To: design team
Subject: kick-off, compact linear stage

Customers who build small machine tools, dispensers and test rigs want a ready-made straight-line axis: a flat table that slides back and forth, driven by a motor they fit themselves. Please design one as a mid-priced product, at 1,200 a year.

What it has to do:
- 150 mm of usable stroke.
- 722 N of thrust along the travel, and 100 mm/s.
- 30 kg on the table when the stage lies flat, 15 kg when it stands upright.
- Return to a position within 0.05 mm either way.
- Survive a stalled motor at either end of travel.

What it has to fit:
- The customer's NEMA 23 stepper: four M5 screws on a 47.14 mm square, 38.1 mm pilot, flange 57 mm square, shaft 6.35 mm in diameter and 21 mm long. They set it to 0.9 N m at most. We supply no motor, switches or cables.
- The customer's tooling, on four M6 threads, 80 mm apart along the travel and 60 mm across.
- The customer's machine frame. They bolt the stage down, and add limit switches along its side, at places they choose and without drilling.

Limits without the motor: 400 mm long, 110 mm wide, 85 mm high and 4 kg.

It works indoors in a dry workshop with dust and the odd chip. It must be possible to grease it without taking it apart.

Processes and suppliers are open. We have milling and turning in house and can buy in whatever makes sense. Tell me plainly where the design falls short or puts a condition on the customer.

**Design reasoning**

**Getting 722 N out of 0.9 N m**

The motor's torque limit picks the drive. A belt on a small pulley that moves 40 mm a turn gives 0.9 × 2π / 0.04 = 141 N, far too little. A plain lead screw of 4 mm lead at about 40% efficiency gives 0.9 × 0.4 × 2π / 0.004 = 565 N, still short, though it would hold an upright load by itself. A ball screw runs at about 90%. With 10 mm lead it gives 509 N; with 5 mm lead it gives 1,020 N.

So I take a 16 mm ball screw with 5 mm lead. The rated thrust needs 722 × 0.005 / (2π × 0.9) = 0.64 N m, and 100 mm/s needs 1,200 rpm. The customer's motor must still give 0.64 N m at that speed. A full step of 1.8° moves the table 0.025 mm. The 1,020 N is also my stall load, and every piece in the thrust path has to stand it.

**Where the nut goes**

Two size 15 profile rails carry the table. Their blocks are 34 wide, and the nut's flange is 48 across. Side by side that makes 34 + 48 + 34 = 116 mm before any clearance, over the 110 allowed. Turned with its 40 mm flats to the blocks, the flange would leave 1 mm a side at most and lift the table by 4. I therefore put the rails on 60 mm centres and the nut on the motor side of the guide blocks, under the other half of the table. The gap between the blocks is 26 mm and the nut's body is 28, so it can't slip between them.

Two blocks on each rail would be stiffer, but the second pair would have to sit beyond the nut and add at least 56 mm to a 359 mm stage. That breaks the 400 mm limit. One block a rail it is. The payload's centre then lies 28 mm from the guides, which gives 294 N × 28 mm = 8 N m, and rated thrust at the table's top, 30 mm above the screw, adds 22 N m. Each block sees 15 N m, against a static rating of about 100.

The length adds up from the idle end: 2 mm clearance, 119 of carriage, 153 of free travel, 15 of bearing block, 11 of cover and locknut, 30 of coupling and 5 to spare. That is a base of 335, plus two 12 mm plates.

**Base and heights**

A milled plate as the base would need a hole for every customer's frame. A 20 x 80 extrusion in 6063-T6 has slots on top, underneath and on both sides, so rails, frame and switches all fasten with slot nuts. Four spare M4 nuts wait in one side slot. The screw runs 45 mm above the underside. The nut needs 20 mm above that, so the table's underside is at 65, while the guide blocks end at 48. Two 17 mm risers fill the gap. Legs milled in one with the table would mean starting from a 27 mm plate, and separate risers can be faced to suit each lot of guides.

**Holding the screw endways**

All thrust leaves the screw at one bearing block. Deep groove bearings would leave end play at every reversal, so I use a matched pair of angular contact bearings, 12 x 24 x 6, with 260 N of preload. Such a pair keeps both rows loaded up to about 2.83 × 260 = 735 N, just above the rated thrust. A spigoted cover clamps the outer rings; a collar and an M12 x 1 locknut clamp the inner ones.

The block is 15 thick, with the screw 25 mm above its foot. Two M5 screws at 5 N m clamp it with about 10 kN. The foot begins to open at 10,000 × (15/6) / 25 = 1,000 N and would tip at 3,000 N. Two 5 mm dowels take the thrust: 1,020 / (2 × 5 × 4.2) = 24 MPa on the base.

The idle end carries a 10 x 22 x 6 bearing that slides in its seat with 1 mm to spare. A screw 30 K warmer than the base grows about 0.1 mm.

**Reaching the motor shaft**

A jaw coupling, 25 x 30 and rated at 9 N m, joins motor and screw. With the motor on the outer face of a 12 mm plate, its shaft would enter the hub only 4 mm and stop short of the clamp screw's middle at 4.75. I sink the flange 4.5 mm into the plate, and the shaft reaches 8.5. Dowels set idle plate, block and motor plate on one line. I estimate that the pilot lies within 0.1 mm of the screw, which is to be measured; the coupling takes up the rest.

**Ends of travel**

At the idle end the table strikes the plate, which stands 2 mm above the table's underside. After the chamfers the contact is 1.4 x 78 mm, or 9 MPa in a stall and 11 with the stage stood on that end, and the guide blocks stay 2 mm clear. At the other end the heads of the nut's flange screws meet the bearing block.

**Making and buying**

At 1,200 a year, casting dies for plates, block and housing would save little, since every bore and seat needs machining anyway. They are milled from 6061-T6, with the faces that must agree cut in one set-up, and anodised. Collar and locknut are turned from free-cutting steel. Screw with nut, rails, guide blocks, bearings and coupling are bought; ball threads and ground raceways are work for their makers.

**Assembly and service**

Slot nuts go in first, because the end plates close the slots. The rails follow, set parallel with a dial gauge, then the guide blocks. The screw is built up on the bench with housing, bearing block, collar, locknut, idle bearing and coupling, and lowered in whole. A key in the screw's idle end holds it while the locknut is tightened. End plates, risers and table come next. The housing screws are tightened last, so that the nut finds its own place across the stage. Nut and guide blocks have angled grease nipples that point out between table and rail. The motor stands still and the stage carries no wiring, so there is no moving cable to guide.

**Check against the brief**

- Stroke 150 mm: met, 153 between the stops.
- Thrust 722 N: met at 0.64 N m. The bearing pair has only 2% in hand before one row unloads, and that at nominal preload: the maker must confirm that at least 722 / 2.83 = 255 N remains once the pair is fitted.
- Speed 100 mm/s: met at 1,200 rpm, if the motor holds its torque there.
- Payload 30 kg flat: met on guide load. The nut shares some of the tilting load, so tall or overhung tools are the weak case. The nut's share, and from it how far a tool may reach, must be worked out before release.
- Payload 15 kg upright: met for lifting, 159 N with the carriage, which comes out of the 722 N of thrust. The screw can be driven backward, so the motor needs a brake.
- Repeatability 0.05 mm: not shown, to be tested from both sides. The nut's play counts in full at each reversal, and our order sets no limit for it yet; it needs one, or a preloaded nut.
- Stall at either end: not met from 100 mm/s; from 20 mm/s, to be tested. At both ends 1,020 N is more than the bearing preload covers. At the idle end it also just opens the joint under the block's foot, and if the stage stands on that end, the weight brings the load on the idle plate to 1,180 N and just opens that joint too. The stops are metal on metal and meant for 20 mm/s at most, for which the peak force has yet to be calculated; a run into them at 100 mm/s can damage the bearings, so fast moves must end at limit switches. A switch can fail or sit in the wrong place, so before release both stops need an elastomer buffer, tested at 100 mm/s and 0.9 N m, both flat with 30 kg on the table and upright with 15 kg coming down. It may lengthen the stage, which has 41 mm left under the limit. Its thickness and hardness have still to be worked out: 31 kg of load and carriage bring 0.16 J at 100 mm/s, the motor's push adds about 1 J for each millimetre that the buffer gives, and the screw and the customer's rotor add a share we don't know yet. The peak force must stay below what the bearings stand and well below the 3,000 N that tips the block. Buffers don't lower the motor's steady push, so the block also needs a thicker foot or more clamping force, and the idle plate's joint more clamping force. The bearing pair needs at least 1,020 / 2.83 = 360 N of preload, or its maker's word that it stands a stall with one row unloaded. The model still has the bare metal stops, without buffers, and both joints and the bearing pair as they were reckoned here.
- Motor and tooling interfaces: met. The motor's two lower screws may enter the plate only 7.5 mm, because the base lies behind them. The two tooling threads over the risers take only 10 mm of screw.
- Frame and switches: met without drilling, on a condition. The end plates close the slots, and the only nuts left for the customer are the four M4 in one side slot. Bolting down through the underside takes nuts that turn in through the slot's mouth, or an end plate taken off. We supply no guard, so the customer's machine must keep hands away from the moving table.
- Size: met, 359 x 100 x 75 mm.
- Mass 4 kg: met by estimate, about 3.5 kg, to be weighed.
- Dust: blocks and nut are sealed, and both rails have their screw holes capped, since chips would gather in open ones and get under the blocks' seals. The screw is open. To be tested.
- Greasing in place: provided for, to be tried with a 16 mm coupler.
- Mid-priced: not costed.

design.py (build123d, millimetres) builds the pieces and their assembly, and ends with product, the parts list, where each made piece names the folder of its shop programs. Its other words: bodies: what moves as one, the first standing still; joins: how the copies of a body hold; joints: a tree, each at 0 in the pose drawn; stops: copies that meet at the end of a range; couples: gears, screws, belts and cables; order: each copy with the way it comes from, and how far; show: about six seconds of the product at work; carries: the load of its use; yearly: how many are made in a year; spec: the ratings, loads, sizes and flows of such a product; drives: what moves each axis; tools: tool points with their payload; unit: two parts of one bought reducer or screw. Part 1 of 2:

FILE: design.py
"""Ball screw linear stage, 80 mm series: one 1605 screw, two size 15 guides, 150 mm stroke.

x runs across, y along the travel from the idle end of the base toward the motor, z up.
"""

import math
from bisect import bisect
from itertools import accumulate

from build123d import *


# ---------------------------------------------------------------- screws and their holes
PITCH = {2.5: 0.45, 3: 0.5, 4: 0.7, 5: 0.8, 6: 1.0}
CLEARANCE = {2.5: 2.7, 3: 3.4, 4: 4.5, 5: 5.5}
HEAD = {3: (5.5, 2.5), 4: (7, 3), 5: (8.5, 4)}  # ISO 4762: head diameter, key
EDGE = 0.8  # chamfer round the faces of plates and table
FINE_EDGE = 0.3  # the same where little face is left: at the idle stop, and round the motor's seat
LEAD_IN, SEAT_LEAD_IN = 0.3, 0.5  # chamfers at the mouths of holes, and of seats and pilots
CORNER = 1  # radius on the short edges of milled pieces
FIT = 0.02  # clearance of a ground shaft in an H7 bore

# ---------------------------------------------------------------- dowels: two each set the idle plate, the bearing block and the motor plate on one axis
DOWEL_D, DOWEL_L, DOWEL_SEAT = 5, 12, 7  # ISO 2338 m6, and how deep it is pressed into a plate or the block
DOWEL_DRILL, DOWEL_PRESS, DOWEL_SLIP = 4.8, 4.98, 5.03  # the drill, the reamer for plates and block, the reamer for the base
DOWEL_DRILL_DEPTH = DOWEL_SEAT + 1

# ---------------------------------------------------------------- base: 20 x 80 profile, slot 6
WIDTH, BASE_H, BASE_L, BASE_R = 80, 20, 335, 1.5
CELL = 20
CORE_X = [CELL * (i - 1.5) for i in range(4)]
CORE_D, CORE_THREAD = 4.2, 16
SLOT_MOUTH, SLOT_STEP, SLOT_LIP = 6.2, 0.5, 1.8
SLOT_W, SLOT_KNEE, SLOT_DEPTH = 11, 3.4, 6.1
WEB, DIE_R = 1.5, 0.4
PORT_X, PORT_Z = (-CELL, CELL), 12.5  # two ports over the outer hollows take the dowels
PORT_FLOOR = BASE_H - PORT_Z + DOWEL_D / 2 + WEB  # from the top face down to the hollow under a port
SLOT_NUT_L, SLOT_NUT_PLAY = 10, 0.2
BLOCK_NUT_L = 15  # spreads the bearing block's pull along the slot's lips
SLOT_NUT_TOP, SLOT_NUT_FOOT = 0.3, 5.4  # depths under the profile's face
SPARE_NUTS, SPARE_GAP = 4, 0.2

# ---------------------------------------------------------------- guides: HGR15 rail, HGH15CA block
RAIL_X = CORE_X[-1]
RAIL_W, RAIL_H, RAIL_L, RAIL_Y = 15, 15, 220, 2.5
RAIL_PITCH, RAIL_HOLES, RAIL_BORE, RAIL_BORE_DEPTH = 60, 4, 7.5, 5.3
RAIL_HOLE_Y = [(RAIL_L - RAIL_PITCH * (RAIL_HOLES - 1)) / 2 + RAIL_PITCH * i for i in range(RAIL_HOLES)]
RAIL_FLANK = [(7, 0), (7.5, 0.5), (7.5, 3.2), (5.6, 5.1), (5.6, 8.5), (7.5, 10.3), (7.5, 12.6), (5.6, 14.6), (5.2, RAIL_H)]
RAIL_CAP_D, RAIL_CAP_H = 7.65, 1.1  # cap C4, in both rails
GUIDE_W, GUIDE_H, GUIDE_GAP, GUIDE_L = 34, 28, 4.3, 39.4
GUIDE_HOLES, GUIDE_THREAD = 26, 5  # M4 x 5 deep
BOTTOM_SEAL_W, BOTTOM_SEAL_T = 5, 1
GUIDE_CAP_L, GUIDE_CAP_H, GUIDE_SEAL_L = 7, 27, 1.3
GUIDE_CAP_W = GUIDE_W - 0.4
GUIDE_PORT_Z, GUIDE_PORT_THREAD, GUIDE_PLUG_OUT = 20.3, 5, 2
GUIDE_NIPPLE_RISE = 35  # each angled nipple points outward and this far up, which lets a grease coupler 16 across reach it between table and rail
CAP_PANEL, CAP_PANEL_Z, CAP_PANEL_DEPTH = (4, 11), 12.5, 0.3  # sunk in each side of an end cap
GUIDE_SCREW_X, GUIDE_SCREW_Z, GUIDE_SCREW_L, GUIDE_SCREW_HEAD = 11.4, 13.5, 12, 4.6
GUIDE_SCREW_THREAD = GUIDE_SCREW_L - GUIDE_CAP_L + 1
GUIDE_BALL, GUIDE_TRACK, GUIDE_BALLS, GUIDE_TURN = 2.778, 2.86, 32, 2.5
GUIDE_ROWS = [(6.8, 14.3, 45), (6.8, 8.5, 0)]  # loaded row's x and z, slope to its return bore

# ---------------------------------------------------------------- end plates and bearing block
AXIS_Z = 45
PLATE_T, MOTOR_H = 12, 75
IDLE_H = 67  # 2 higher than the table's underside, so that the table lands on it and the guide blocks don't
PLATE_BORE, PLATE_BORE_DEPTH = 10, 6
IDLE_HOLE = 12
IDLE_BEARING = (10, 22, 6)  # 6900
IDLE_SEAT_DEPTH, IDLE_RELIEF, IDLE_RELIEF_DEPTH = 7, 19, 8.5  # the outer ring floats
MOTOR_HOLE = 28
NEMA_HOLES, NEMA_PILOT, NEMA_PILOT_DEPTH = 47.14, 38.15, 2  # NEMA 23 face for a 38.1 pilot
MOTOR_SEAT, MOTOR_SEAT_R, MOTOR_SEAT_DEPTH = 57.5, 3.5, 4.5  # the motor's flange is sunk in the plate, so that a shaft 21 long reaches 8.5 into its hub
CORNER_HOLE_IN, CORNER_HOLE_DOWN = 5, 6
SIDE_HOLE, SIDE_HOLE_DEPTH, SIDE_HOLE_SINK = 12, 6, 15
BLOCK_Y, BLOCK_T, BLOCK_H = 274, 15, 44
BLOCK_BORE, BLOCK_FOOT = 10, 14.5
BLOCK_LIP, BLOCK_LIP_T = 22, 2
FIXED_BEARING = (12, 24, 6)  # a matched pair of angular contact 7901, back to back and ring to ring
COVER_W, COVER_T, COVER_R, COVER_BORE = 32, 4, 3, 17
COVER_HOLES, COVER_THREAD, COVER_SINK, COVER_SCREW_L = 23, 8.5, 6.72, 12
COVER_GAP = 0.4  # to the block; more than the tolerances of pair, seat and spigot, so the screws always clamp the outer rings
SPIGOT_D, SPIGOT_BORE, SPIGOT_L = 23.9, 20, BLOCK_T - BLOCK_LIP_T - 2 * FIXED_BEARING[2] + COVER_GAP
COLLAR_D, COLLAR_BORE, COLLAR_L = 15.6, 12.05, 6
LOCKNUT_D, LOCKNUT_FLATS, LOCKNUT_L, LOCKNUT_PITCH = 22, 19, 6, 1
SET_SCREW_L, SET_TIP_D, SET_TIP_L = 4, 2, 1

# ---------------------------------------------------------------- ball screw SFU1605-3
SCREW_D, LEAD = 16, 5
BALL_D, BALL_CIRCLE, GROOVE_D = 3.175, 16.6, 3.3
CREST_SEAM = 0.7  # the small groove that rolling leaves in the crest
IDLE_NECK_D, IDLE_NECK_L, IDLE_JOURNAL_L = 13, 1, 9
CLIP_GROOVE, CLIP_GROOVE_W, CLIP_T = 9.6, 1.1, 1  # DIN 471
STUB_D, STUB_L = 10, 10
HOLD_KEY, HOLD_DEPTH = 5, 6  # a hexagon socket in the idle end holds the screw while the locknut is tightened
NUT_D, NUT_BORE, NUT_L = 28, 17.2, 42
FLANGE_D, FLANGE_FLATS, FLANGE_T, FLANGE_CIRCLE = 48, 40, 10, 38
FLANGE_ANGLES = [side + step for side in (0, 180) for step in (-45, 0, 45)]
NIPPLE_ANGLE, NIPPLE_THREAD, NIPPLE_BEND = 22.5, 5, 45
NIPPLE_HEAD, NIPPLE_REACH, NIPPLE_BODY, NIPPLE_KNEE = 6.5, 11, 7, 4  # DIN 71412 cone head, on the nut and on both guide blocks
WIPER_D, WIPER_L, WIPER_SCREW_L, WIPER_DIMPLE = 21.8, 4, 4, 1
CIRCUITS, CIRCUIT_BALLS, CIRCUIT_FIRST, CIRCUIT_STEP = 3, 17, 9.5, 600  # first plug from the nut's end, degrees of thread to the next
DEFLECTOR_D, DEFLECTOR_ARC, DEFLECTOR_LIFT, CHANNEL_D = 10, 90, 1.7, 3.6

# ---------------------------------------------------------------- jaw coupling D25 x 30, clamped on the stub against the locknut
HUB_D, HUB_L, HUB_EDGE = 25, 9.5, 0.5
JAW_ANGLE, JAW_GAP, SPIDER_T = 48, 0.5, 11
JAW_BORE, SPIDER_CORE, SPIDER_HOLE = 14, 13.5, 10.5
LOBE_CROWN = (-1, 0.7, -1)  # degrees wider than its gap at a lobe's faces and middle: free of backlash, and pushed together by hand
MOTOR_SHAFT = 6.35  # NEMA 23 shaft
SLIT_W, SLIT_ANGLE, SLIT_HINGE = 1, 45, 4  # its width, its angle from a jaw, and what it leaves beyond the bore
CLAMP_R, CLAMP_BORE, CLAMP_SEAT = 8, 6, 3.5  # the screw's head lies within the hub

# ---------------------------------------------------------------- carriage
TABLE_L, TABLE_W, TABLE_T, TABLE_Y = 120, 100, 10, 130
WORK_HOLES = (60, 80)  # four M6 for the load
TABLE_BORE_M4, TABLE_BORE_M5, TABLE_BORE_DEPTH = 8, 9.5, 6
RELIEF_W, RELIEF_L, RELIEF_DEPTH, RELIEF_R = 40, 15, 0.5, 9  # under the table's end, over the nut's flange
CARRIAGE_OFFSET = 28  # guide blocks this far behind the table's middle, nut housing as far ahead
HOUSING_W, HOUSING_H, HOUSING_L = 52, 40, 36
HOUSING_BORE = NUT_D  # H7, the pilot of the nut
HOUSING_CUT = (11, 15)  # lower corners, cut back to pass the rails
HOUSING_HOLES = (40, 24)
HOUSING_THREAD, FLANGE_THREAD = 10, 12
TABLE_Z = AXIS_Z + HOUSING_H / 2
RISER_W, RISER_H, RISER_EDGE = 40, TABLE_Z - BASE_H - GUIDE_H, 0.5

# ---------------------------------------------------------------- stations along y
GUIDE_Y = TABLE_Y - CARRIAGE_OFFSET
HOUSING_Y = TABLE_Y + CARRIAGE_OFFSET
FLANGE_Y = HOUSING_Y + HOUSING_L / 2
NUT_Y = FLANGE_Y + FLANGE_T - NUT_L
FOOT_Y = BLOCK_Y + BLOCK_T / 2
SHOULDER_Y = BLOCK_Y + BLOCK_LIP_T
PAIR_Y = SHOULDER_Y + FIXED_BEARING[2]
COLLAR_Y = PAIR_Y + FIXED_BEARING[2]
COVER_Y = BLOCK_Y + BLOCK_T + COVER_GAP
LOCKNUT_Y = COLLAR_Y + COLLAR_L
STUB_Y = LOCKNUT_Y + LOCKNUT_L
SPIDER_Y = STUB_Y + HUB_L
END_Y = STUB_Y + STUB_L
STROKE = 150  # of the 153 between the stops
TRAVEL = (TABLE_L / 2 - TABLE_Y, BLOCK_Y - (FLANGE_Y + FLANGE_T + 5))

# ---------------------------------------------------------------- hole patterns
MIN, MAX = (Align.CENTER, Align.CENTER, Align.MIN), (Align.CENTER, Align.CENTER, Align.MAX)


def grid(across, along, x=0, y=0):
    """Four corners of a rectangle about (x, y), in the order a tool goes round them."""
    return [(x + i * across / 2, y + j * along / 2) for i, j in ((-1, -1), (1, -1), (1, 1), (-1, 1))]


def polar(r, angle):
    return r * math.cos(math.radians(angle)), r * math.sin(math.radians(angle))


# Plates and block lie flat, with the screw's axis at their origin and y upward.
CORE_HOLES = [(x, BASE_H / 2 - AXIS_Z) for x in CORE_X]
PLATE_DOWELS = [(x, PORT_Z - AXIS_Z) for x in PORT_X]
FOOT_DOWELS = [(x, 0) for x in PORT_X]
BASE_PORTS = [(x, PORT_Z - BASE_H / 2) for x in PORT_X]
SIDE_HOLES = [(x, 0) for x in (-RAIL_X, RAIL_X)]
CORNER_HOLES = [(side * (WIDTH / 2 - CORNER_HOLE_IN), MOTOR_H - CORNER_HOLE_DOWN - AXIS_Z) for side in (-1, 1)]
MOTOR_HOLES = grid(NEMA_HOLES, NEMA_HOLES)
COVER_SCREWS = grid(COVER_HOLES, COVER_HOLES)
FLANGE_HOLES = [polar(FLANGE_CIRCLE / 2, a) for a in FLANGE_ANGLES]
RISER_HOLES = grid(GUIDE_HOLES, GUIDE_HOLES)
SEAL_SCREWS = [(side * GUIDE_SCREW_X, GUIDE_SCREW_Z) for side in (-1, 1)]
NUT_PORT = Plane(origin=(*polar(FLANGE_D / 2, NIPPLE_ANGLE), NUT_L - FLANGE_T / 2), x_dir=(0, 0, -1), z_dir=(*polar(1, NIPPLE_ANGLE), 0))
WIPER_SCREWS = [Plane(origin=(0, WIPER_D / 2 - WIPER_DIMPLE + WIPER_SCREW_L, z), z_dir=(0, 1, 0)) for z in (WIPER_L / 2, NUT_L - WIPER_L / 2)]
TABLE_GUIDE_HOLES = [p for x in (-RAIL_X, RAIL_X) for p in grid(GUIDE_HOLES, GUIDE_HOLES, x, -CARRIAGE_OFFSET)]
TABLE_HOUSING_HOLES = grid(*HOUSING_HOLES, 0, CARRIAGE_OFFSET)
TABLE_WORK_HOLES = grid(*WORK_HOLES)
HOUSING_OUTLINE = [(HOUSING_W / 2, HOUSING_H / 2), (HOUSING_W / 2, HOUSING_CUT[1] - HOUSING_H / 2), (HOUSING_W / 2 - HOUSING_CUT[0], -HOUSING_H / 2)]
HOUSING_OUTLINE += [(-x, y) for x, y in reversed(HOUSING_OUTLINE)]


def tap_drill(d):
    return round(d - PITCH[d], 2)


def drill_depth(d, thread):
    """Full-diameter depth of the drilled hole under a blind thread."""
    return math.ceil(2 * (thread + 3 * PITCH[d])) / 2


def top(z):
    """A face that looks up, at height z."""
    return Plane.XY.offset(z)


def underside(z=0):
    """A face that looks down; x stays as it is and y turns round."""
    return Plane(origin=(0, 0, z), x_dir=(1, 0, 0), z_dir=(0, 0, -1))


def flipped(points):
    return [(x, -y) for x, y in points]


def holes(face, points, d, depth, lead_in=LEAD_IN):
    """Flat-bottomed holes with chamfered mouths, sunk into the part being built."""
    with Locations(face), Locations(*points):
        Cylinder(d / 2, depth, align=MAX, mode=Mode.SUBTRACT)
        if lead_in:
            Cone(d / 2, d / 2 + lead_in, lead_in, align=MAX, mode=Mode.SUBTRACT)


def blind_drillings(face, points, d, depth):
    """Drilled blind holes, with the drill's point."""
    holes(face, points, d, depth, 0)
    with Locations(face.offset(-depth)), Locations(*points):
        Cone(0, d / 2, 0.3 * d, align=MAX, mode=Mode.SUBTRACT)


def blind_threads(face, points, d, thread):
    """Tapped blind holes: the thread and the drilled hole under it."""
    holes(face, points, d, thread)
    blind_drillings(face, points, tap_drill(d), drill_depth(d, thread))


def dowel_seats(face, points):
    """Reamed blind holes; a dowel is pressed in as far as the reamer went."""
    holes(face, points, DOWEL_PRESS, DOWEL_SEAT)
    blind_drillings(face, points, DOWEL_DRILL, DOWEL_DRILL_DEPTH)


def slab(width, length, thickness, y=0, edges=(EDGE, EDGE), corner=CORNER):
    """A plate on z = 0 with rounded corners, its lower and upper face chamfered."""
    with BuildPart() as plate:
        with BuildSketch(), Locations((0, y)):
            RectangleRounded(width, length, corner)
        extrude(amount=thickness)
        for layer, edge in zip((0, -1), edges):
            chamfer(plate.edges().group_by(Axis.Z)[layer], edge)
    return plate.part


def turned(profile):
    """A round body about z from its half section (r, z)."""
    with BuildPart() as body:
        with BuildSketch(Plane.XZ):
            Polygon(*profile, align=None)
        revolve(axis=Axis.Z)
    return body.part


def ring(outside, bore, length, edge=0.0):
    """A plain ring on z = 0, its four edges chamfered."""
    with BuildPart() as body:
        Cylinder(outside / 2, length, align=MIN)
        Cylinder(bore / 2, length, align=MIN, mode=Mode.SUBTRACT)
        if edge:
            chamfer(body.edges().filter_by(GeomType.CIRCLE), edge)
    return body.part


def symmetric(half):
    """A closed outline from its right half."""
    return half + [(-x, y) for x, y in reversed(half)]


# ================================================================ made pieces
def base_section():
    """Four cores, ten T-slots, three hollows and two dowel ports; the origin is in the middle."""
    mouth, face, core = SLOT_MOUTH / 2, BASE_H / 2, BASE_H / 2 - SLOT_DEPTH
    floor = SLOT_W / 2 - (SLOT_DEPTH - SLOT_KNEE)
    neck = (CELL - SLOT_W) / 2 - WEB
    hollow = [(neck, face - SLOT_LIP), (neck, floor + CELL / 2 - core - neck), (CELL / 2 - core, floor)]
    with BuildSketch() as slot:
        Polygon(*symmetric([(floor, core), (SLOT_W / 2, face - SLOT_KNEE), (SLOT_W / 2, face - SLOT_LIP), (mouth, face - SLOT_LIP),
                            (mouth, face - SLOT_STEP), (mouth + SLOT_STEP, face - SLOT_STEP), (mouth + SLOT_STEP, face + 1)]), align=None)
        fillet(slot.vertices().filter_by_position(Axis.Y, 0, face - 1), DIE_R)
    with BuildSketch() as void:
        Polygon(*symmetric(flipped(hollow) + hollow[::-1]), align=None)
        fillet(void.vertices(), DIE_R)
    with BuildSketch() as low_void:
        Polygon(*symmetric(flipped(hollow) + [(CELL / 2 - core, face - PORT_FLOOR)]), align=None)
        fillet(low_void.vertices(), DIE_R)
    with BuildSketch() as section:
        RectangleRounded(WIDTH, BASE_H, BASE_R)
        with Locations(*[Location((x, 0), turn) for x in CORE_X for turn in (0, 180)], Location((CORE_X[0], 0), 90), Location((CORE_X[-1], 0), -90)):
            add(slot.sketch, mode=Mode.SUBTRACT)
        add(void.sketch, mode=Mode.SUBTRACT)
        with Locations(*FOOT_DOWELS):
            add(low_void.sketch, mode=Mode.SUBTRACT)
        with Locations(*[(x, 0) for x in CORE_X], *BASE_PORTS):
            Circle(CORE_D / 2, mode=Mode.SUBTRACT)
    return section.sketch


def make_base():
    section = base_section()
    deck = Plane(origin=(0, BASE_H / 2, FOOT_Y), x_dir=(1, 0, 0), z_dir=(0, 1, 0))
    with BuildPart() as base:
        extrude(section, amount=BASE_L, dir=(0, 0, 1))
        for end, ports in ((top(BASE_L), BASE_PORTS), (underside(), flipped(BASE_PORTS))):
            holes(end, [(x, 0) for x in CORE_X], 5, CORE_THREAD)
            holes(end, ports, DOWEL_SLIP, DOWEL_SEAT)
        holes(deck, FOOT_DOWELS, DOWEL_SLIP, PORT_FLOOR + 1)
    return base.part


def end_plate(height, edges):
    """Inner face on z = 0, with four counterbored holes for the base's cores."""
    blank = slab(WIDTH, height, PLATE_T, height / 2 - AXIS_Z, edges)
    with BuildPart() as plate:
        add(blank)
        holes(top(PLATE_T), CORE_HOLES, PLATE_BORE, PLATE_BORE_DEPTH)
        holes(underside(), flipped(CORE_HOLES), CLEARANCE[5], PLATE_T)
    return plate.part


def make_idle_plate():
    blank = end_plate(IDLE_H, (FINE_EDGE, EDGE))
    with BuildPart() as plate:
        add(blank)
        holes(top(PLATE_T), [(0, 0)], IDLE_HOLE, PLATE_T)
        holes(underside(), [(0, 0)], IDLE_BEARING[1], IDLE_SEAT_DEPTH, SEAT_LEAD_IN)  # H7 seat of the 6900
        holes(underside(), [(0, 0)], IDLE_RELIEF, IDLE_RELIEF_DEPTH, 0)  # room for the circlip
        dowel_seats(underside(), flipped(PLATE_DOWELS))
    return plate.part


def make_motor_plate():
    blank = end_plate(MOTOR_H, (EDGE, FINE_EDGE))
    seat = top(PLATE_T - MOTOR_SEAT_DEPTH)
    with BuildPart() as plate:
        add(blank)
        with BuildSketch(seat):
            RectangleRounded(MOTOR_SEAT, MOTOR_SEAT, MOTOR_SEAT_R)
        extrude(amount=MOTOR_SEAT_DEPTH, mode=Mode.SUBTRACT)  # for a NEMA 23 flange
        chamfer(plate.edges(Select.LAST).group_by(Axis.Z)[-1], LEAD_IN)
        holes(underside(), [(0, 0)], MOTOR_HOLE, PLATE_T)
        holes(seat, [(0, 0)], NEMA_PILOT, NEMA_PILOT_DEPTH, LEAD_IN)  # NEMA 23 pilot
        for d, face, points in ((5, seat, MOTOR_HOLES), (4, top(PLATE_T), CORNER_HOLES)):
            holes(face, points, d, PLATE_T)
            holes(underside(), flipped(points), d, PLATE_T)
        holes(underside(), SIDE_HOLES, SIDE_HOLE, SIDE_HOLE_DEPTH)
        holes(underside(), flipped(PLATE_DOWELS), DOWEL_PRESS, PLATE_T)  # reamed through, with the pilot
    return plate.part


def make_bearing_block():
    """Table side on z = 0, coupling side up. The foot has no chamfers, so that its whole width stands against tipping."""
    foot = Plane(origin=(0, BASE_H - AXIS_Z, BLOCK_T / 2), x_dir=(1, 0, 0), z_dir=(0, -1, 0))
    crown = Plane(origin=(0, BASE_H + BLOCK_H - AXIS_Z, BLOCK_T / 2), x_dir=(1, 0, 0), z_dir=(0, 1, 0))
    with BuildPart() as block:
        with BuildSketch() as outline:
            with Locations((0, BASE_H - AXIS_Z)):
                Rectangle(WIDTH, BLOCK_H, align=(Align.CENTER, Align.MIN))
            fillet(outline.vertices().group_by(Axis.Y)[-1], CORNER)
        extrude(amount=BLOCK_T)
        layers = block.edges().group_by(Axis.Z)
        chamfer(layers[0].sort_by(Axis.Y)[1:] + layers[-1].sort_by(Axis.Y)[1:], EDGE)
        holes(underside(), [(0, 0)], BLOCK_LIP, BLOCK_T)
        holes(top(BLOCK_T), [(0, 0)], FIXED_BEARING[1], BLOCK_T - BLOCK_LIP_T, SEAT_LEAD_IN)  # H7 seat of two 7901
        blind_threads(top(BLOCK_T), COVER_SCREWS, 3, COVER_THREAD)
        holes(underside(), SIDE_HOLES, SIDE_HOLE, BLOCK_T, (SIDE_HOLE_SINK - SIDE_HOLE) / 2)
        holes(top(BLOCK_T), SIDE_HOLES, SIDE_HOLE, 1)
        holes(crown, SIDE_HOLES, BLOCK_BORE, BLOCK_H - BLOCK_FOOT, SEAT_LEAD_IN)
        holes(crown, SIDE_HOLES, CLEARANCE[5], BLOCK_H, 0)
        dowel_seats(foot, FOOT_DOWELS)
    return block.part


def make_bearing_cover():
    """It stands clear of the block, and its spigot clamps the outer rings against the lip."""
    with BuildPart() as cover:
        with BuildSketch():
            RectangleRounded(COVER_W, COVER_W, COVER_R)
        extrude(amount=COVER_T)
        chamfer(cover.edges().group_by(Axis.Z)[-1], LEAD_IN)
        Cylinder(SPIGOT_D / 2, SPIGOT_L, align=MAX)
        chamfer(cover.edges().group_by(Axis.Z)[0], LEAD_IN)
        holes(top(COVER_T), [(0, 0)], COVER_BORE, COVER_T + SPIGOT_L)
        holes(underside(-SPIGOT_L), [(0, 0)], SPIGOT_BORE, SPIGOT_L, 0)  # clear of the bearing's seal
        holes(top(COVER_T), COVER_SCREWS, CLEARANCE[3], COVER_T, (COVER_SINK - CLEARANCE[3]) / 2)
    return cover.part


def make_collar():
    return ring(COLLAR_D, COLLAR_BORE, COLLAR_L, LEAD_IN)


def make_locknut():
    """Square M12 x 1 bearing nut, six turns long, with a set screw in one corner."""
    blank = ring(LOCKNUT_D, FIXED_BEARING[0], LOCKNUT_L, LEAD_IN)
    with BuildPart() as nut:
        add(blank)
        Box(LOCKNUT_FLATS, LOCKNUT_FLATS, LOCKNUT_L, rotation=(0, 0, 45), align=MIN, mode=Mode.INTERSECT)
        holes(Plane.YZ.offset(LOCKNUT_D / 2), [(0, LOCKNUT_L / 2)], 3, LOCKNUT_D / 2, 0)
    return nut.part


def make_table():
    blank = slab(TABLE_W, TABLE_L, TABLE_T, edges=(FINE_EDGE, EDGE))
    with BuildPart() as table:
        add(blank)
        for d, bore, points in ((4, TABLE_BORE_M4, TABLE_GUIDE_HOLES), (5, TABLE_BORE_M5, TABLE_HOUSING_HOLES)):
            holes(top(TABLE_T), points, bore, TABLE_BORE_DEPTH)
            holes(underside(), flipped(points), CLEARANCE[d], TABLE_T)
        holes(top(TABLE_T), TABLE_WORK_HOLES, 6, TABLE_T, SEAT_LEAD_IN)
        holes(underside(), TABLE_WORK_HOLES, 6, TABLE_T)
        with BuildSketch(), Locations((0, TABLE_L / 2)):
            RectangleRounded(RELIEF_W, 2 * RELIEF_L, RELIEF_R)
        extrude(amount=RELIEF_DEPTH, mode=Mode.SUBTRACT)
    return table.part


def make_riser():
    blank = slab(RISER_W, RISER_W, RISER_H, edges=(RISER_EDGE, RISER_EDGE))
    with BuildPart() as riser:
        add(blank)
        for face in (top(RISER_H), underside()):
            holes(face, RISER_HOLES, CLEARANCE[4], RISER_H)
    return riser.part


def make_nut_housing():
    """Bore along z, flange face up, table side toward +y."""
    crown = Plane(origin=(0, HOUSING_H / 2, HOUSING_L / 2), x_dir=(1, 0, 0), z_dir=(0, 1, 0))
    with BuildPart() as housing:
        with BuildSketch() as outline:
            Polygon(*HOUSING_OUTLINE[::-1], align=None)
            fillet(outline.vertices(), CORNER)
        extrude(amount=HOUSING_L)
        layers = housing.edges().group_by(Axis.Z)
        chamfer(layers[0] + layers[-1], RISER_EDGE)
        for face in (top(HOUSING_L), underside()):
            holes(face, [(0, 0)], HOUSING_BORE, HOUSING_L, SEAT_LEAD_IN)  # 28 H7 for the SFU1605 nut
        blind_threads(top(HOUSING_L), FLANGE_HOLES, 5, FLANGE_THREAD)
        blind_threads(crown, grid(*HOUSING_HOLES), 5, HOUSING_THREAD)
    return housing.part


# ================================================================ bought: jaw coupling
def sector(radius, middle, angle):
    """A wedge from the axis that reaches past the radius."""
    return [(0, 0), polar(2 * radius, middle - angle / 2), polar(2 * radius, middle + angle / 2)]


def hub(bore):
    """Clamp hub: jaws up, slit toward +x, clamp screw along y."""
    length = HUB_L + SPIDER_T - JAW_GAP
    with BuildPart() as body:
        Cylinder(HUB_D / 2, length, align=MIN)
        chamfer(body.edges().group_by(Axis.Z)[0], HUB_EDGE)
        holes(top(length), [(0, 0)], JAW_BORE, length - HUB_L, 0)
        holes(underside(), [(0, 0)], bore, length)
        with BuildSketch(top(HUB_L)):
            Circle(HUB_D / 2 + 1)
            for middle in (SLIT_ANGLE, SLIT_ANGLE + 180):
                Polygon(*sector(HUB_D / 2, middle, JAW_ANGLE), align=None, mode=Mode.SUBTRACT)
        extrude(amount=SPIDER_T, mode=Mode.SUBTRACT)
        chamfer(body.edges().group_by(Axis.Z)[-1].filter_by(GeomType.LINE), HUB_EDGE)  # leads the spider in
        with Locations((SLIT_HINGE - HUB_D / 2, 0)):
            Box(HUB_D, SLIT_W, HUB_L, align=(Align.MIN, Align.CENTER, Align.MIN), mode=Mode.SUBTRACT)
        side, spot = Plane.XZ.offset(HUB_D / 2), [(CLAMP_R, HUB_L / 2)]
        holes(side, spot, CLAMP_BORE, HUB_D / 2 - CLAMP_SEAT, 0)
        holes(side, spot, CLEARANCE[3], HUB_D / 2, 0)
        holes(side, spot, 3, HUB_D, 0)
    return body.part


def make_screw_hub():
    return hub(STUB_D)


def make_motor_hub():
    return hub(MOTOR_SHAFT)


def make_spider():
    """Four lobes, crowned so that they press on the jaws only at their middle."""
    with BuildPart() as lobe:
        for i, crown in enumerate(LOBE_CROWN):
            with BuildSketch(top(i * SPIDER_T / 2)):
                Polygon(*sector(HUB_D / 2, 0, 90 - JAW_ANGLE + crown), align=None)
        loft(ruled=True)
        Cylinder(HUB_D / 2, SPIDER_T, rotation=(0, 0, 180), align=MIN, mode=Mode.INTERSECT)
        Cylinder(SPIDER_HOLE / 2, SPIDER_T, rotation=(0, 0, 180), align=MIN, mode=Mode.SUBTRACT)
    core = ring(SPIDER_CORE, SPIDER_HOLE, SPIDER_T)
    with BuildPart() as spider:
        add(core)
        with PolarLocations(0, 4):
            add(lobe.part)
    return spider.part


# ================================================================ bought: ball screw and nut
def groove_turns(start, end, radius, d):
    """A right-hand round groove, turn by turn, that crosses +x at start and at every lead after it."""
    with BuildPart() as turn:
        with BuildLine() as path:
            Helix(LEAD, LEAD, radius)
        with BuildSketch(Plane.XZ), Locations((radius, 0)):
            Circle(d / 2)
        sweep(path=path.line, is_frenet=True)
    return [Pos(0, 0, start + LEAD * i) * turn.part for i in range(math.ceil((end - start) / LEAD))]


def make_ball_screw():
    """Rolled C7 screw, its ends machined by the supplier; z = 0 at the floating bearing."""
    r, idle, fixed, stub, clip = SCREW_D / 2, IDLE_BEARING[0] / 2, FIXED_BEARING[0] / 2, (STUB_D - FIT) / 2, -IDLE_BEARING[2]
    blank = turned([(0, -IDLE_JOURNAL_L), (idle - 0.5, -IDLE_JOURNAL_L), (idle, 0.5 - IDLE_JOURNAL_L), (idle, clip - CLIP_GROOVE_W),
                    (CLIP_GROOVE / 2, clip - CLIP_GROOVE_W), (CLIP_GROOVE / 2, clip), (idle, clip), (idle, 0), (IDLE_NECK_D / 2, 0),
                    (IDLE_NECK_D / 2, IDLE_NECK_L), (r, IDLE_NECK_L), (r, SHOULDER_Y - 0.3), (r - 0.3, SHOULDER_Y), (fixed, SHOULDER_Y),
                    (fixed, STUB_Y - 0.6), (fixed - 0.6, STUB_Y), (stub, STUB_Y), (stub, END_Y - 0.5), (stub - 0.5, END_Y), (0, END_Y)])
    grooves = groove_turns(-LEAD, SHOULDER_Y + LEAD, BALL_CIRCLE / 2, GROOVE_D)
    seams = groove_turns(-LEAD / 2, SHOULDER_Y + LEAD, r + CREST_SEAM / 5, CREST_SEAM)
    with BuildPart() as screw:
        add(blank, rotation=(0, 0, 90))
        add(grooves, mode=Mode.SUBTRACT)
        add(seams, mode=Mode.SUBTRACT)
        hex_socket(HOLD_DEPTH - IDLE_JOURNAL_L, HOLD_KEY, HOLD_DEPTH)
    return screw.part


def circuit_point(angle):
    """A ball's centre, by its angle from the deflector: over the crest, then three quarters of a turn along the groove."""
    rise, r = LEAD * angle / 360, BALL_CIRCLE / 2
    if angle >= DEFLECTOR_ARC / 2:
        return Vector(*polar(r, angle), rise - LEAD / 2)
    phase = math.pi * (angle / DEFLECTOR_ARC + 0.5)
    return Vector(*polar(r + DEFLECTOR_LIFT * math.sin(phase), angle), rise + LEAD / 2 * math.cos(phase))


def circuit_places():
    """Where the three deflectors sit in the nut."""
    first = (NUT_Y + CIRCUIT_FIRST) / LEAD * 360 - 180
    return [Location((0, 0, CIRCUIT_FIRST + LEAD * i * CIRCUIT_STEP / 360), (0, 0, first + i * CIRCUIT_STEP)) for i in range(CIRCUITS)]


def return_channel():
    with BuildPart() as channel:
        with BuildLine() as path:
            Spline(*[circuit_point(DEFLECTOR_ARC * (i / 8 - 0.5)) for i in range(9)])
        with BuildSketch(Plane(path.line @ 0, z_dir=path.line % 0)):
            Circle(CHANNEL_D / 2)
        sweep(path=path.line)
    return channel.part


def make_ball_nut():
    """DIN 69051 flanged nut, flange up, flats toward +y and -y."""
    raceway = groove_turns(-NUT_Y % LEAD - LEAD, NUT_L, BALL_CIRCLE / 2, GROOVE_D)
    channel, neck = return_channel(), NUT_L - FLANGE_T
    with BuildPart() as nut:
        with BuildSketch(top(neck)):
            Circle(FLANGE_D / 2)
            Rectangle(FLANGE_D, FLANGE_FLATS, mode=Mode.INTERSECT)
        extrude(amount=FLANGE_T)
        Cylinder((NUT_D - FIT) / 2, neck, align=MIN)
        chamfer(nut.edges().group_by(Axis.Z)[0], 0.5)
        Cylinder(NUT_BORE / 2, NUT_L, rotation=(0, 0, 90), align=MIN, mode=Mode.SUBTRACT)
        add(raceway, mode=Mode.SUBTRACT)
        for face in (top(NUT_L), underside()):
            holes(face, [(0, 0)], WIPER_D, WIPER_L, 0)
        holes(top(NUT_L), FLANGE_HOLES, CLEARANCE[5], FLANGE_T, 0)
        for seat in WIPER_SCREWS:
            holes(seat.offset(FLANGE_T), [(0, 0)], 3, FLANGE_T + WIPER_SCREW_L, 0)
        holes(NUT_PORT, [(0, 0)], 6, NIPPLE_THREAD + 1, 0)
        holes(NUT_PORT, [(0, 0)], 2, FLANGE_D / 2, 0)  # grease way
        with Locations(*circuit_places()):
            Cylinder(DEFLECTOR_D / 2, NUT_D, rotation=(0, 90, 0), align=MIN, mode=Mode.SUBTRACT)
            add(channel, mode=Mode.SUBTRACT)
    return nut.part


def make_deflector():
    wall, channel = ring(NUT_D - 0.4, NUT_BORE, 2 * DEFLECTOR_D), return_channel()
    with BuildPart() as plug:
        with Locations(Location((0, 0, -DEFLECTOR_D), (0, 0, 180))):
            add(wall)
        Cylinder(DEFLECTOR_D / 2, NUT_D, rotation=(0, 90, 0), align=MIN, mode=Mode.INTERSECT)
        add(channel, mode=Mode.SUBTRACT)
    return plug.part


def make_nut_balls():
    """One circuit's balls, evenly spaced along their way."""
    way = [circuit_point(i / 4 - DEFLECTOR_ARC / 2) for i in range(4 * 360 + 1)]
    run = list(accumulate((b - a).length for a, b in zip(way, way[1:])))
    with BuildPart() as balls:
        with Locations(*[way[bisect(run, run[-1] * i / CIRCUIT_BALLS)] for i in range(CIRCUIT_BALLS)]):
            Sphere(BALL_D / 2)
    return balls.part


def make_wiper():
    """A set screw in its dimple keeps it in the nut's end; its lip in the ball groove is left out."""
    blank = ring(WIPER_D, SCREW_D + 0.1, WIPER_L)
    with BuildPart() as wiper:
        add(blank)
        holes(WIPER_SCREWS[0], [(0, 0)], 3, WIPER_SCREW_L, 0)
    return wiper.part


def angled_nipple(d, thread, flats):
    """A grease nipple whose cone head leans toward -y."""
    r, knee = NIPPLE_HEAD / 2, Location((0, 0, NIPPLE_KNEE), (NIPPLE_BEND, 0, 0))
    head = turned([(0, 0), (2 * r / 3, 0), (2 * r / 3, NIPPLE_REACH - r), (r, NIPPLE_REACH - r), (r, NIPPLE_REACH - r / 2), (r / 2, NIPPLE_REACH), (0, NIPPLE_REACH)])
    with BuildPart() as nipple:
        with BuildSketch():
            RegularPolygon(flats / 2, 6, major_radius=False, rotation=30)
        extrude(amount=NIPPLE_BODY)
        Cylinder(d / 2, thread, align=MAX)
        with Locations(knee):
            add(head)
            Cylinder(0.75, NIPPLE_REACH, align=MIN, mode=Mode.SUBTRACT)
        with Locations(knee.position + (0, 0, 1)):
            Cylinder(1, NIPPLE_KNEE + 1 + thread, align=MAX, mode=Mode.SUBTRACT)
    return nipple.part


def make_nut_nipple():
    """DIN 71412 B, M6: a grease gun passes to it between table and rail."""
    return angled_nipple(6, NIPPLE_THREAD, 9)


# ================================================================ bought: rails and guide blocks (section in x and y, along z)
def guide_circuits():
    """Each ball circuit's middle; its x runs from the loaded row to the return bore."""
    right = [(Vector(x, y) + Vector(*polar(GUIDE_TURN, slope)), slope) for x, y, slope in GUIDE_ROWS]
    return [Location(p, (0, 0, a)) for p, a in right] + [Location((-p.X, p.Y), (0, 0, 180 - a)) for p, a in right]


def rail_section(gap=0.0, raceways=True):
    with BuildSketch() as section:
        Polygon(*symmetric(RAIL_FLANK), align=None)
        if gap:
            offset(amount=gap, kind=Kind.INTERSECTION)
        if raceways:
            with Locations(*symmetric([row[:2] for row in GUIDE_ROWS])):
                Circle(GUIDE_TRACK / 2 - gap, mode=Mode.SUBTRACT)
    return section.sketch


def make_rail():
    section = rail_section()
    crown, spots = Plane(origin=(0, RAIL_H, 0), x_dir=(0, 0, 1), z_dir=(0, 1, 0)), [(y, 0) for y in RAIL_HOLE_Y]
    with BuildPart() as rail:
        extrude(section, amount=RAIL_L, dir=(0, 0, 1))
        holes(crown, spots, RAIL_BORE, RAIL_BORE_DEPTH, 0)
        holes(crown, spots, CLEARANCE[4], RAIL_H, 0)
    return rail.part


def make_rail_cap():
    with BuildPart() as cap:
        Cylinder(RAIL_CAP_D / 2, RAIL_CAP_H, align=MAX)
        chamfer(cap.edges().group_by(Axis.Z)[0], LEAD_IN)
    return cap.part


def saddle(width, height, tunnel, corner=1.0):
    """The outline of a block, cap or seal astride its rail."""
    with BuildSketch() as section:
        with Locations((0, (GUIDE_GAP + height) / 2)):
            Rectangle(width, height - GUIDE_GAP)
        chamfer(section.vertices(), corner)
        add(tunnel, mode=Mode.SUBTRACT)
    return section.sketch


def make_guide_block():
    """The steel body; its wire ball retainers are left out."""
    section = saddle(GUIDE_W, GUIDE_H, rail_section(0.3, False), 0.5)
    crown = Plane(origin=(0, GUIDE_H, 0), x_dir=(1, 0, 0), z_dir=(0, 1, 0))
    with BuildPart() as block:
        extrude(section, amount=GUIDE_L / 2, dir=(0, 0, 1), both=True)
        with Locations(crown), GridLocations(GUIDE_W / 3, 0, 2, 1):
            Box(5, GUIDE_L, 1, mode=Mode.SUBTRACT)  # reliefs between the ground strips
        with Locations(*guide_circuits()), GridLocations(2 * GUIDE_TURN, 0, 2, 1):
            Cylinder(GUIDE_TRACK / 2, GUIDE_L, mode=Mode.SUBTRACT)  # raceways and return bores
        with Locations((0, GUIDE_GAP)):
            Box(RAIL_W + 2 * BOTTOM_SEAL_W, 2 * BOTTOM_SEAL_T, GUIDE_L, mode=Mode.SUBTRACT)  # rebates for the bottom seals
        holes(crown, RISER_HOLES, 4, GUIDE_THREAD + 0.5)
        for face, spots in ((top(GUIDE_L / 2), SEAL_SCREWS), (underside(-GUIDE_L / 2), flipped(SEAL_SCREWS))):
            holes(face, spots, 2.5, GUIDE_SCREW_THREAD, 0)
    return block.part


def make_end_cap():
    """Turns the four rows of balls round; it bears on the block at z = 0."""
    section = saddle(GUIDE_CAP_W, GUIDE_CAP_H, rail_section(0.3, False))
    with BuildPart() as cap:
        extrude(section, amount=GUIDE_CAP_L, dir=(0, 0, 1))
        with Locations(*guide_circuits()):
            Torus(GUIDE_TURN, GUIDE_TRACK / 2, rotation=(90, 0, 0), mode=Mode.SUBTRACT)
        holes(top(GUIDE_CAP_L), SEAL_SCREWS, CLEARANCE[2.5], GUIDE_CAP_L, 0)
        holes(top(GUIDE_CAP_L), [(0, GUIDE_PORT_Z)], 4, GUIDE_CAP_L, 0)
        for side in (-1, 1):  # a blind port for grease, and a sunk panel under it
            flank = Plane(origin=(side * GUIDE_CAP_W / 2, 0, GUIDE_CAP_L / 2), x_dir=(0, 0, -side), z_dir=(side, 0, 0))
            holes(flank, [(0, GUIDE_PORT_Z + 2)], 3, 1, 0)
            with Locations(flank), Locations((0, CAP_PANEL_Z)):
                Box(*CAP_PANEL, CAP_PANEL_DEPTH, align=MAX, mode=Mode.SUBTRACT)
    return cap.part


def make_end_seal():
    """Its lip rubs on the rail and is drawn just clear of it."""
    tunnel = rail_section(0.05)
    section, lip = saddle(GUIDE_W - 0.6, GUIDE_CAP_H - 0.3, tunnel), saddle(RAIL_W + 3, RAIL_H + 1.5, tunnel, 2)
    with BuildPart() as seal:
        extrude(section, amount=GUIDE_SEAL_L, dir=(0, 0, 1))
        chamfer(seal.edges().group_by(Axis.Z)[-1].sort_by(SortBy.LENGTH)[-3:], LEAD_IN)
        extrude(lip, amount=GUIDE_SEAL_L + 0.3, dir=(0, 0, 1))
        holes(top(2), SEAL_SCREWS, GUIDE_SCREW_HEAD, 2, 0)
        holes(top(2), [(0, GUIDE_PORT_Z)], 4, 2, 0)
    return seal.part


def make_bottom_seal():
    """A strip under the block; its lip wipes the rail's waist and is drawn just clear of it."""
    tunnel = rail_section(0.05)
    with BuildPart() as seal:
        with BuildSketch():
            with Locations((0, GUIDE_GAP)):
                Rectangle(RAIL_W / 2 + BOTTOM_SEAL_W, BOTTOM_SEAL_T, align=(Align.MIN, Align.MIN))
            add(tunnel, mode=Mode.SUBTRACT)
        extrude(amount=GUIDE_L / 2, both=True)
    return seal.part


def make_guide_balls():
    """One closed circuit: two straight rows and two half turns."""
    with BuildSketch(Plane.XZ) as loop:
        SlotCenterToCenter(GUIDE_L, 2 * GUIDE_TURN, rotation=90)
    with BuildPart() as balls:
        with Locations(*[loop.sketch.wire() @ (i / GUIDE_BALLS) for i in range(GUIDE_BALLS)]):
            Sphere(GUIDE_BALL / 2)
    return balls.part


def make_guide_nipple():
    """M4, 45 degrees; it is screwed in and clocked before the block goes on its rail."""
    return angled_nipple(4, GUIDE_PORT_THREAD, 6)


def make_guide_plug():
    return cap_screw(4, GUIDE_PORT_THREAD, 5.4, 2.5, GUIDE_PLUG_OUT)


def make_seal_screw():
    return cap_screw(2.5, GUIDE_SCREW_L, GUIDE_SCREW_HEAD - 0.1, 2, GUIDE_SEAL_L + 0.5)


# ================================================================ bought: standard parts
def hex_socket(z, key, depth):
    with BuildSketch(top(z)) as socket:
        RegularPolygon(key / 2, 6, major_radius=False)
    extrude(socket.sketch, amount=-depth, mode=Mode.SUBTRACT)


def cap_screw(d, length, head, key, height):
    with BuildPart() as screw:
        Cylinder(head / 2, height, align=MIN)
        Cylinder(d / 2, length, align=MAX)
        layers = screw.edges().group_by(Axis.Z)
        chamfer(layers[0] + layers[-1], d / 10)
        hex_socket(height, key, 0.55 * height)
    return screw.part


def iso4762(d, length):
    return cap_screw(d, length, *HEAD[d], d)


def make_screw_m5x20():
    return iso4762(5, 20)


def make_screw_m5x12():
    return iso4762(5, 12)


def make_screw_m4x25():
    return iso4762(4, 25)


def make_screw_m4x14():
    return iso4762(4, 14)


def make_clamp_screw():
    return iso4762(3, 10)


def make_cover_screw():
    """ISO 10642 M3."""
    blank = turned([(0, -COVER_SCREW_L), (1.2, -COVER_SCREW_L), (1.5, 0.3 - COVER_SCREW_L), (1.5, 1.5 - COVER_SINK / 2), (COVER_SINK / 2, 0), (0, 0)])
    with BuildPart() as screw:
        add(blank)
        hex_socket(0, 2, 1.3)
    return screw.part


def iso4026_m3(length):
    with BuildPart() as screw:
        Cylinder(1.5, length, align=MAX)
        chamfer(screw.edges().group_by(Axis.Z)[0], 0.36)
        hex_socket(0, 1.5, 0.4 * length)
    return screw.part


def make_set_screw():
    """Its brass tip locks the nut without burring the screw's thread."""
    body = iso4026_m3(SET_SCREW_L)
    with BuildPart() as screw:
        add(body)
        with Locations((0, 0, -SET_SCREW_L)):
            Cylinder(SET_TIP_D / 2, SET_TIP_L, align=MAX)
    return screw.part


def make_wiper_screw():
    return iso4026_m3(WIPER_SCREW_L)


def make_dowel():
    with BuildPart() as dowel:
        Cylinder(DOWEL_D / 2, DOWEL_L, align=MIN)
        chamfer(dowel.edges().filter_by(GeomType.CIRCLE), DOWEL_D / 10)
    return dowel.part


def slot_nut(d, length):
    """Sliding T-nut for slot 6; z = 0 is the face of the profile."""
    half, neck = SLOT_W / 2 - SLOT_NUT_PLAY, SLOT_MOUTH / 2 - SLOT_NUT_PLAY
    with BuildPart() as nut:
        with BuildSketch(Plane.XZ) as section:
            Polygon(*symmetric([(half - (SLOT_NUT_FOOT - SLOT_KNEE), -SLOT_NUT_FOOT), (half, -SLOT_KNEE), (half, -SLOT_LIP),
                                (neck, -SLOT_LIP), (neck, -SLOT_NUT_TOP)]), align=None)
            corners = section.vertices().group_by(Axis.X)
            fillet(corners[0] + corners[-1], DIE_R)
        extrude(amount=length / 2, both=True)
        Hole(d / 2)
    return nut.part


def make_slot_nut_m4():
    return slot_nut(4, SLOT_NUT_L)


def make_slot_nut_m5():
    return slot_nut(5, BLOCK_NUT_L)


def inner_ring(bore, outside, width):
    return ring(bore + 0.32 * (outside - bore), bore, width)


def outer_ring(bore, outside, width):
    """With its shields or seals, which lie a little under its faces; balls and cage are left out."""
    land, shield = outside - 0.25 * (outside - bore), bore + 0.37 * (outside - bore)
    blank = ring(outside, shield, width, LEAD_IN)
    with BuildPart() as body:
        add(blank)
        for face in (top(width), underside()):
            holes(face, [(0, 0)], land, 0.4, 0)
    return body.part


def make_fixed_inner_ring():
    return inner_ring(*FIXED_BEARING)


def make_fixed_outer_ring():
    return outer_ring(*FIXED_BEARING)


def make_floating_inner_ring():
    return inner_ring(*IDLE_BEARING)


def make_floating_outer_ring():
    return outer_ring(*IDLE_BEARING)


def make_circlip():
    """DIN 471, 10 x 1."""
    with BuildPart() as clip:
        with BuildSketch():
            with Locations((0, -0.4)):
                Circle(CLIP_GROOVE / 2 + 1.4)
            with Locations((-1.9, 6.2), (1.9, 6.2)):
                Circle(1.6)
                Circle(0.75, mode=Mode.SUBTRACT)
            Circle(CLIP_GROOVE / 2, mode=Mode.SUBTRACT)
            Rectangle(1, 10, align=(Align.CENTER, Align.MIN), mode=Mode.SUBTRACT)
        extrude(amount=CLIP_T)
    return clip.part


# ================================================================ placing
def to_motor(y, x=0, z=AXIS_Z):
    """A piece's z points to the motor end and its y up."""
    return Location((x, y, z), (90, 180, 0))


def to_idle(y, x=0, z=AXIS_Z):
    """A piece's z points to the idle end and its y up."""
    return Location((x, y, z), (90, 0, 0))

if __name__ == "__main__":
    rails = (-RAIL_X, RAIL_X)
    guides = [to_motor(GUIDE_Y, x, BASE_H) for x in rails]
    idle_ends = [to_idle(GUIDE_Y - GUIDE_L / 2, x, BASE_H) for x in rails]
    motor_ends = [to_motor(GUIDE_Y + GUIDE_L / 2, x, BASE_H) for x in rails]
    guide_ends = [end for pair in zip(idle_ends, motor_ends) for end in pair]
    guide_port = Pos(0, GUIDE_PORT_Z, GUIDE_CAP_L + GUIDE_SEAL_L)
    rail_holes = [(x, RAIL_Y + y) for x in rails for y in RAIL_HOLE_Y]
    nut_at = to_motor(NUT_Y)
    screw_hub_at = to_motor(STUB_Y) * Rot(0, 0, -SLIT_ANGLE)
    motor_hub_at = to_idle(SPIDER_Y + SPIDER_T + HUB_L) * Rot(0, 0, 180 + SLIT_ANGLE)
    clamp = Location((CLAMP_R, -CLAMP_SEAT, HUB_L / 2), (90, 0, 0))
    locknut_at = to_motor(LOCKNUT_Y) * Rot(0, 0, 45)
    table_seat = TABLE_Z + TABLE_T - TABLE_BORE_DEPTH
    plate_seat = PLATE_T - PLATE_BORE_DEPTH

    rail, rail_cap, guide_block, guide_balls = make_rail(), make_rail_cap(), make_guide_block(), make_guide_balls()
    end_cap, end_seal, bottom_seal, seal_screw = make_end_cap(), make_end_seal(), make_bottom_seal(), make_seal_screw()
    guide_plug, guide_nipple, riser = make_guide_plug(), make_guide_nipple(), make_riser()
    deflector, nut_balls, wiper, wiper_screw = make_deflector(), make_nut_balls(), make_wiper(), make_wiper_screw()
    fixed_inner, fixed_outer = make_fixed_inner_ring(), make_fixed_outer_ring()
    slot_nut_m4, slot_nut_m5 = make_slot_nut_m4(), make_slot_nut_m5()
    m5x20, m5x12, m4x25, m4x14 = make_screw_m5x20(), make_screw_m5x12(), make_screw_m4x25(), make_screw_m4x14()
    clamp_screw, cover_screw, dowel = make_clamp_screw(), make_cover_screw(), make_dowel()

    assembly = Compound(children=[
        to_motor(0, 0, BASE_H / 2) * make_base(),  # Base-1
        to_idle(0) * make_idle_plate(),  # Idle plate-1
        to_motor(BASE_L) * make_motor_plate(),  # Motor plate-1
        *[end * Pos(x, y, plate_seat) * m5x20 for end in (to_idle(0), to_motor(BASE_L)) for x, y in CORE_HOLES],  # Plate screw
        *[end * Pos(x, y, DOWEL_SEAT - DOWEL_L) * dowel for end in (to_idle(0), to_motor(BASE_L)) for x, y in PLATE_DOWELS],  # Plate dowel
        *[to_motor(RAIL_Y, x, BASE_H) * rail for x in rails],  # Rail
        *[Pos(x, y, BASE_H) * slot_nut_m4 for x, y in rail_holes],  # Rail slot nut
        *[Pos(x, y, BASE_H + RAIL_H - RAIL_BORE_DEPTH) * m4x14 for x, y in rail_holes],  # Rail screw
        *[Pos(x, y, BASE_H + RAIL_H) * rail_cap for x, y in rail_holes],  # Rail cap
        *[Location((WIDTH / 2, BASE_L - (i + 0.5) * (SLOT_NUT_L + SPARE_GAP), BASE_H / 2 - SLOT_NUT_PLAY), (0, 90, 0)) * slot_nut_m4 for i in range(SPARE_NUTS)],  # Spare slot nut
        to_motor(BLOCK_Y) * make_bearing_block(),  # Bearing block-1
        *[Pos(x, FOOT_Y, BASE_H) * slot_nut_m5 for x in rails],  # Block slot nut
        *[Pos(x, FOOT_Y, BASE_H + BLOCK_FOOT) * m5x20 for x in rails],  # Block screw
        *[Pos(x, FOOT_Y, BASE_H + DOWEL_SEAT - DOWEL_L) * dowel for x in PORT_X],  # Block dowel
        *[to_motor(y) * fixed_outer for y in (SHOULDER_Y, PAIR_Y)],  # Fixed outer ring
        *[to_motor(y) * fixed_inner for y in (SHOULDER_Y, PAIR_Y)],  # Fixed inner ring
        to_motor(COVER_Y) * make_bearing_cover(),  # Bearing cover-1
        *[to_motor(COVER_Y + COVER_T) * Pos(x, y) * cover_screw for x, y in COVER_SCREWS],  # Cover screw
        to_motor(0) * make_ball_screw(),  # Ball screw-1
        to_motor(COLLAR_Y) * make_collar(),  # Collar-1
        locknut_at * make_locknut(),  # Locknut-1
        locknut_at * Location((LOCKNUT_D / 2, 0, LOCKNUT_L / 2), (0, 90, 0)) * make_set_screw(),  # Set screw-1
        to_idle(0) * make_floating_outer_ring(),  # Floating outer ring-1
        to_idle(0) * make_floating_inner_ring(),  # Floating inner ring-1
        to_idle(-IDLE_BEARING[2]) * make_circlip(),  # Circlip-1
        screw_hub_at * make_screw_hub(),  # Screw hub-1
        to_motor(SPIDER_Y) * Rot(0, 0, 45) * make_spider(),  # Spider-1
        motor_hub_at * make_motor_hub(),  # Motor hub-1
        *[at * clamp * clamp_screw for at in (screw_hub_at, motor_hub_at)],  # Clamp screw
        nut_at * make_ball_nut(),  # Ball nut-1
        *[nut_at * at * deflector for at in circuit_places()],  # Deflector
        *[nut_at * at * nut_balls for at in circuit_places()],  # Nut balls
        *[nut_at * Pos(0, 0, z) * wiper for z in (0, NUT_L - WIPER_L)],  # Wiper
        *[nut_at * seat.location * wiper_screw for seat in WIPER_SCREWS],  # Wiper screw
        nut_at * NUT_PORT.location * make_nut_nipple(),  # Nut nipple-1
        to_motor(HOUSING_Y - HOUSING_L / 2) * make_nut_housing(),  # Nut housing-1
        *[nut_at * Pos(x, y, NUT_L) * m5x20 for x, y in FLANGE_HOLES],  # Flange screw
        *[at * guide_block for at in guides],  # Guide block
        *[at * circuit * guide_balls for at in guides for circuit in guide_circuits()],  # Guide balls
        *[at * Rot(0, turn, 0) * bottom_seal for at in guides for turn in (0, 180)],  # Bottom seal
        *[end * end_cap for end in guide_ends],  # End cap
        *[end * Pos(0, 0, GUIDE_CAP_L) * end_seal for end in guide_ends],  # End seal
        *[end * Pos(x, y, GUIDE_CAP_L) * seal_screw for end in guide_ends for x, y in SEAL_SCREWS],  # Seal screw
        *[end * guide_port * guide_plug for end in idle_ends],  # Guide plug
        *[end * guide_port * Rot(0, 0, side * (90 + GUIDE_NIPPLE_RISE)) * guide_nipple for end, side in zip(motor_ends, (1, -1))],  # Guide nipple
        *[Pos(x, GUIDE_Y, BASE_H + GUIDE_H) * riser for x in rails],  # Riser
        Pos(0, TABLE_Y, TABLE_Z) * make_table(),  # Table-1
        *[Pos(x, TABLE_Y + y, table_seat) * m4x25 for x, y in TABLE_GUIDE_HOLES],  # Guide screw
        *[Pos(x, TABLE_Y + y, table_seat) * m5x12 for x, y in TABLE_HOUSING_HOLES],  # Housing screw
    ])


# ================================================================ product
def copies(name, last, first=1):
    return [f"{name}-{i}" for i in range(first, last + 1)]


def made(folder, material="aluminium 6061-T6", finish="anodised aluminium"):
    return {"folder": folder, "material": material, "finish": finish}


def screw(name):
    return {"bought": name, "finish": "blackened steel"}


def unit(name, finish, material, **more):
    return {"bought": name, "finish": finish, "material": material, **more}


def thread(d, start, end, pitch=None, male=False):
    return {"male": male, "d": d, "pitch": pitch or PITCH[d], "from": list(start), "to": list(end)}


def shank(d, length):
    return thread(d, (0, 0, 0), (0, 0, -length), male=True)


def t_nut(d, length):
    return unit(f"sliding T-slot nut M{d} x {length}, slot 6", "zinc steel", "steel", threads=[thread(d, (0, 0, -SLOT_NUT_TOP), (0, 0, -SLOT_NUT_FOOT))])


def coupling_hub():
    return unit(COUPLING, "anodised aluminium", "aluminium 6061-T6", threads=[thread(3, (CLAMP_R, SLIT_W / 2, HUB_L / 2), (CLAMP_R, math.sqrt(HUB_D ** 2 / 4 - CLAMP_R ** 2), HUB_L / 2))])


def put(names, way, travel):
    return {"put": [names] if isinstance(names, str) else names, "from": list(way), "travel": travel}


def guide_copies(i):
    """All the parts of guide block i, which is bought as one."""
    counts = {"Guide block": 1, "Guide balls": 4, "Bottom seal": 2, "End cap": 2, "End seal": 2, "Seal screw": 4, "Guide plug": 1, "Guide nipple": 1}
    return [name for piece, n in counts.items() for name in copies(piece, n * i, n * (i - 1) + 1)]


UP, DOWN, IDLE, MOTOR = (0, 0, 1), (0, 0, -1), (0, -1, 0), (0, 1, 0)
BALL_SCREW_SET = "ball screw SFU1605-3 C7 with flanged nut, ends machined"
GUIDE_BLOCK = "linear guide block HGH15CA"
THRUST_BEARING = "angular contact ball bearing 7901, 12 x 24 x 6, 25 degrees, sealed, of a matched pair DB with 260 N preload"
COUPLING = "jaw coupling D25 x 30 with clamp hubs, bores 10 and 6.35, spider 98 Shore A, 9 N m"
NUT_COPIES = ["Ball nut-1", *copies("Deflector", CIRCUITS), *copies("Nut balls", CIRCUITS), *copies("Wiper", 2), *copies("Wiper screw", 2), "Nut nipple-1"]
STEEL = "free-cutting steel 11SMnPb30"

# The stage is sold as a bare axis: it has no motor, brake, switch, cable, board or guard. The buyer's NEMA 23 stepper turns the motor hub.
# At 5 mm lead, 1200 rpm give 100 mm/s, a full step of 1.8 degrees gives 0.025 mm, and 0.64 N m give 722 N of thrust.
# The screw can be driven backward, so upright use needs a braked motor. The buyer's machine guards it.
# The buyer limits the motor to 0.9 N m, which is 1020 N in a stall. The stops are metal on metal, for 20 mm/s at most; faster moves end at the buyer's limit switches.
# All screws but the motor hub's take medium thread locker. They are tightened to 5 N m (M5) and 2 N m (M4); clamp screws to 1.2, cover screws and set screw to 0.5 N m.
# The locknut's 8 N m clamp the inner rings solid with 3.3 kN. The balls bear only the preload ground into the pair, which holds to 735 N of thrust.
# The cover clamps the outer rings with 3.3 kN: 43 MPa in the block's lip and 130 MPa in the cover.
# The nut housing holds by friction against three times the thrust, and each hub against three times the motor's torque.
product = {
    "name": "Ball screw linear stage",
    "yearly": 1200,
    "pieces": {
        "Base": made("base", "aluminium 6063-T6"),
        "Idle plate": made("idle_plate"),
        "Motor plate": made("motor_plate"),
        "Bearing block": made("bearing_block"),
        "Bearing cover": made("bearing_cover"),
        "Table": made("table"),
        "Riser": made("riser"),
        "Nut housing": made("nut_housing"),
        "Collar": made("collar", STEEL, "blackened steel"),
        "Locknut": made("locknut", STEEL, "blackened steel"),
        "Screw hub": coupling_hub(),
        "Motor hub": coupling_hub(),
        "Spider": unit(COUPLING, "#c8372d plastic", "TPU"),
        "Ball screw": unit(BALL_SCREW_SET, "polished steel", "bearing steel 100Cr6", threads=[thread(FIXED_BEARING[0], (0, 0, STUB_Y), (0, 0, LOCKNUT_Y - 3 * LOCKNUT_PITCH), LOCKNUT_PITCH, True)]),
        "Ball nut": unit(BALL_SCREW_SET, "steel", "bearing steel 100Cr6", threads=[
            thread(6, NUT_PORT.origin, NUT_PORT.offset(-NIPPLE_THREAD - 1).origin),
            *[thread(3, seat.offset(out).origin, seat.offset(WIPER_DIMPLE - WIPER_SCREW_L).origin) for seat, out in zip(WIPER_SCREWS, (0, (FLANGE_FLATS - NUT_D) / 2))]]),
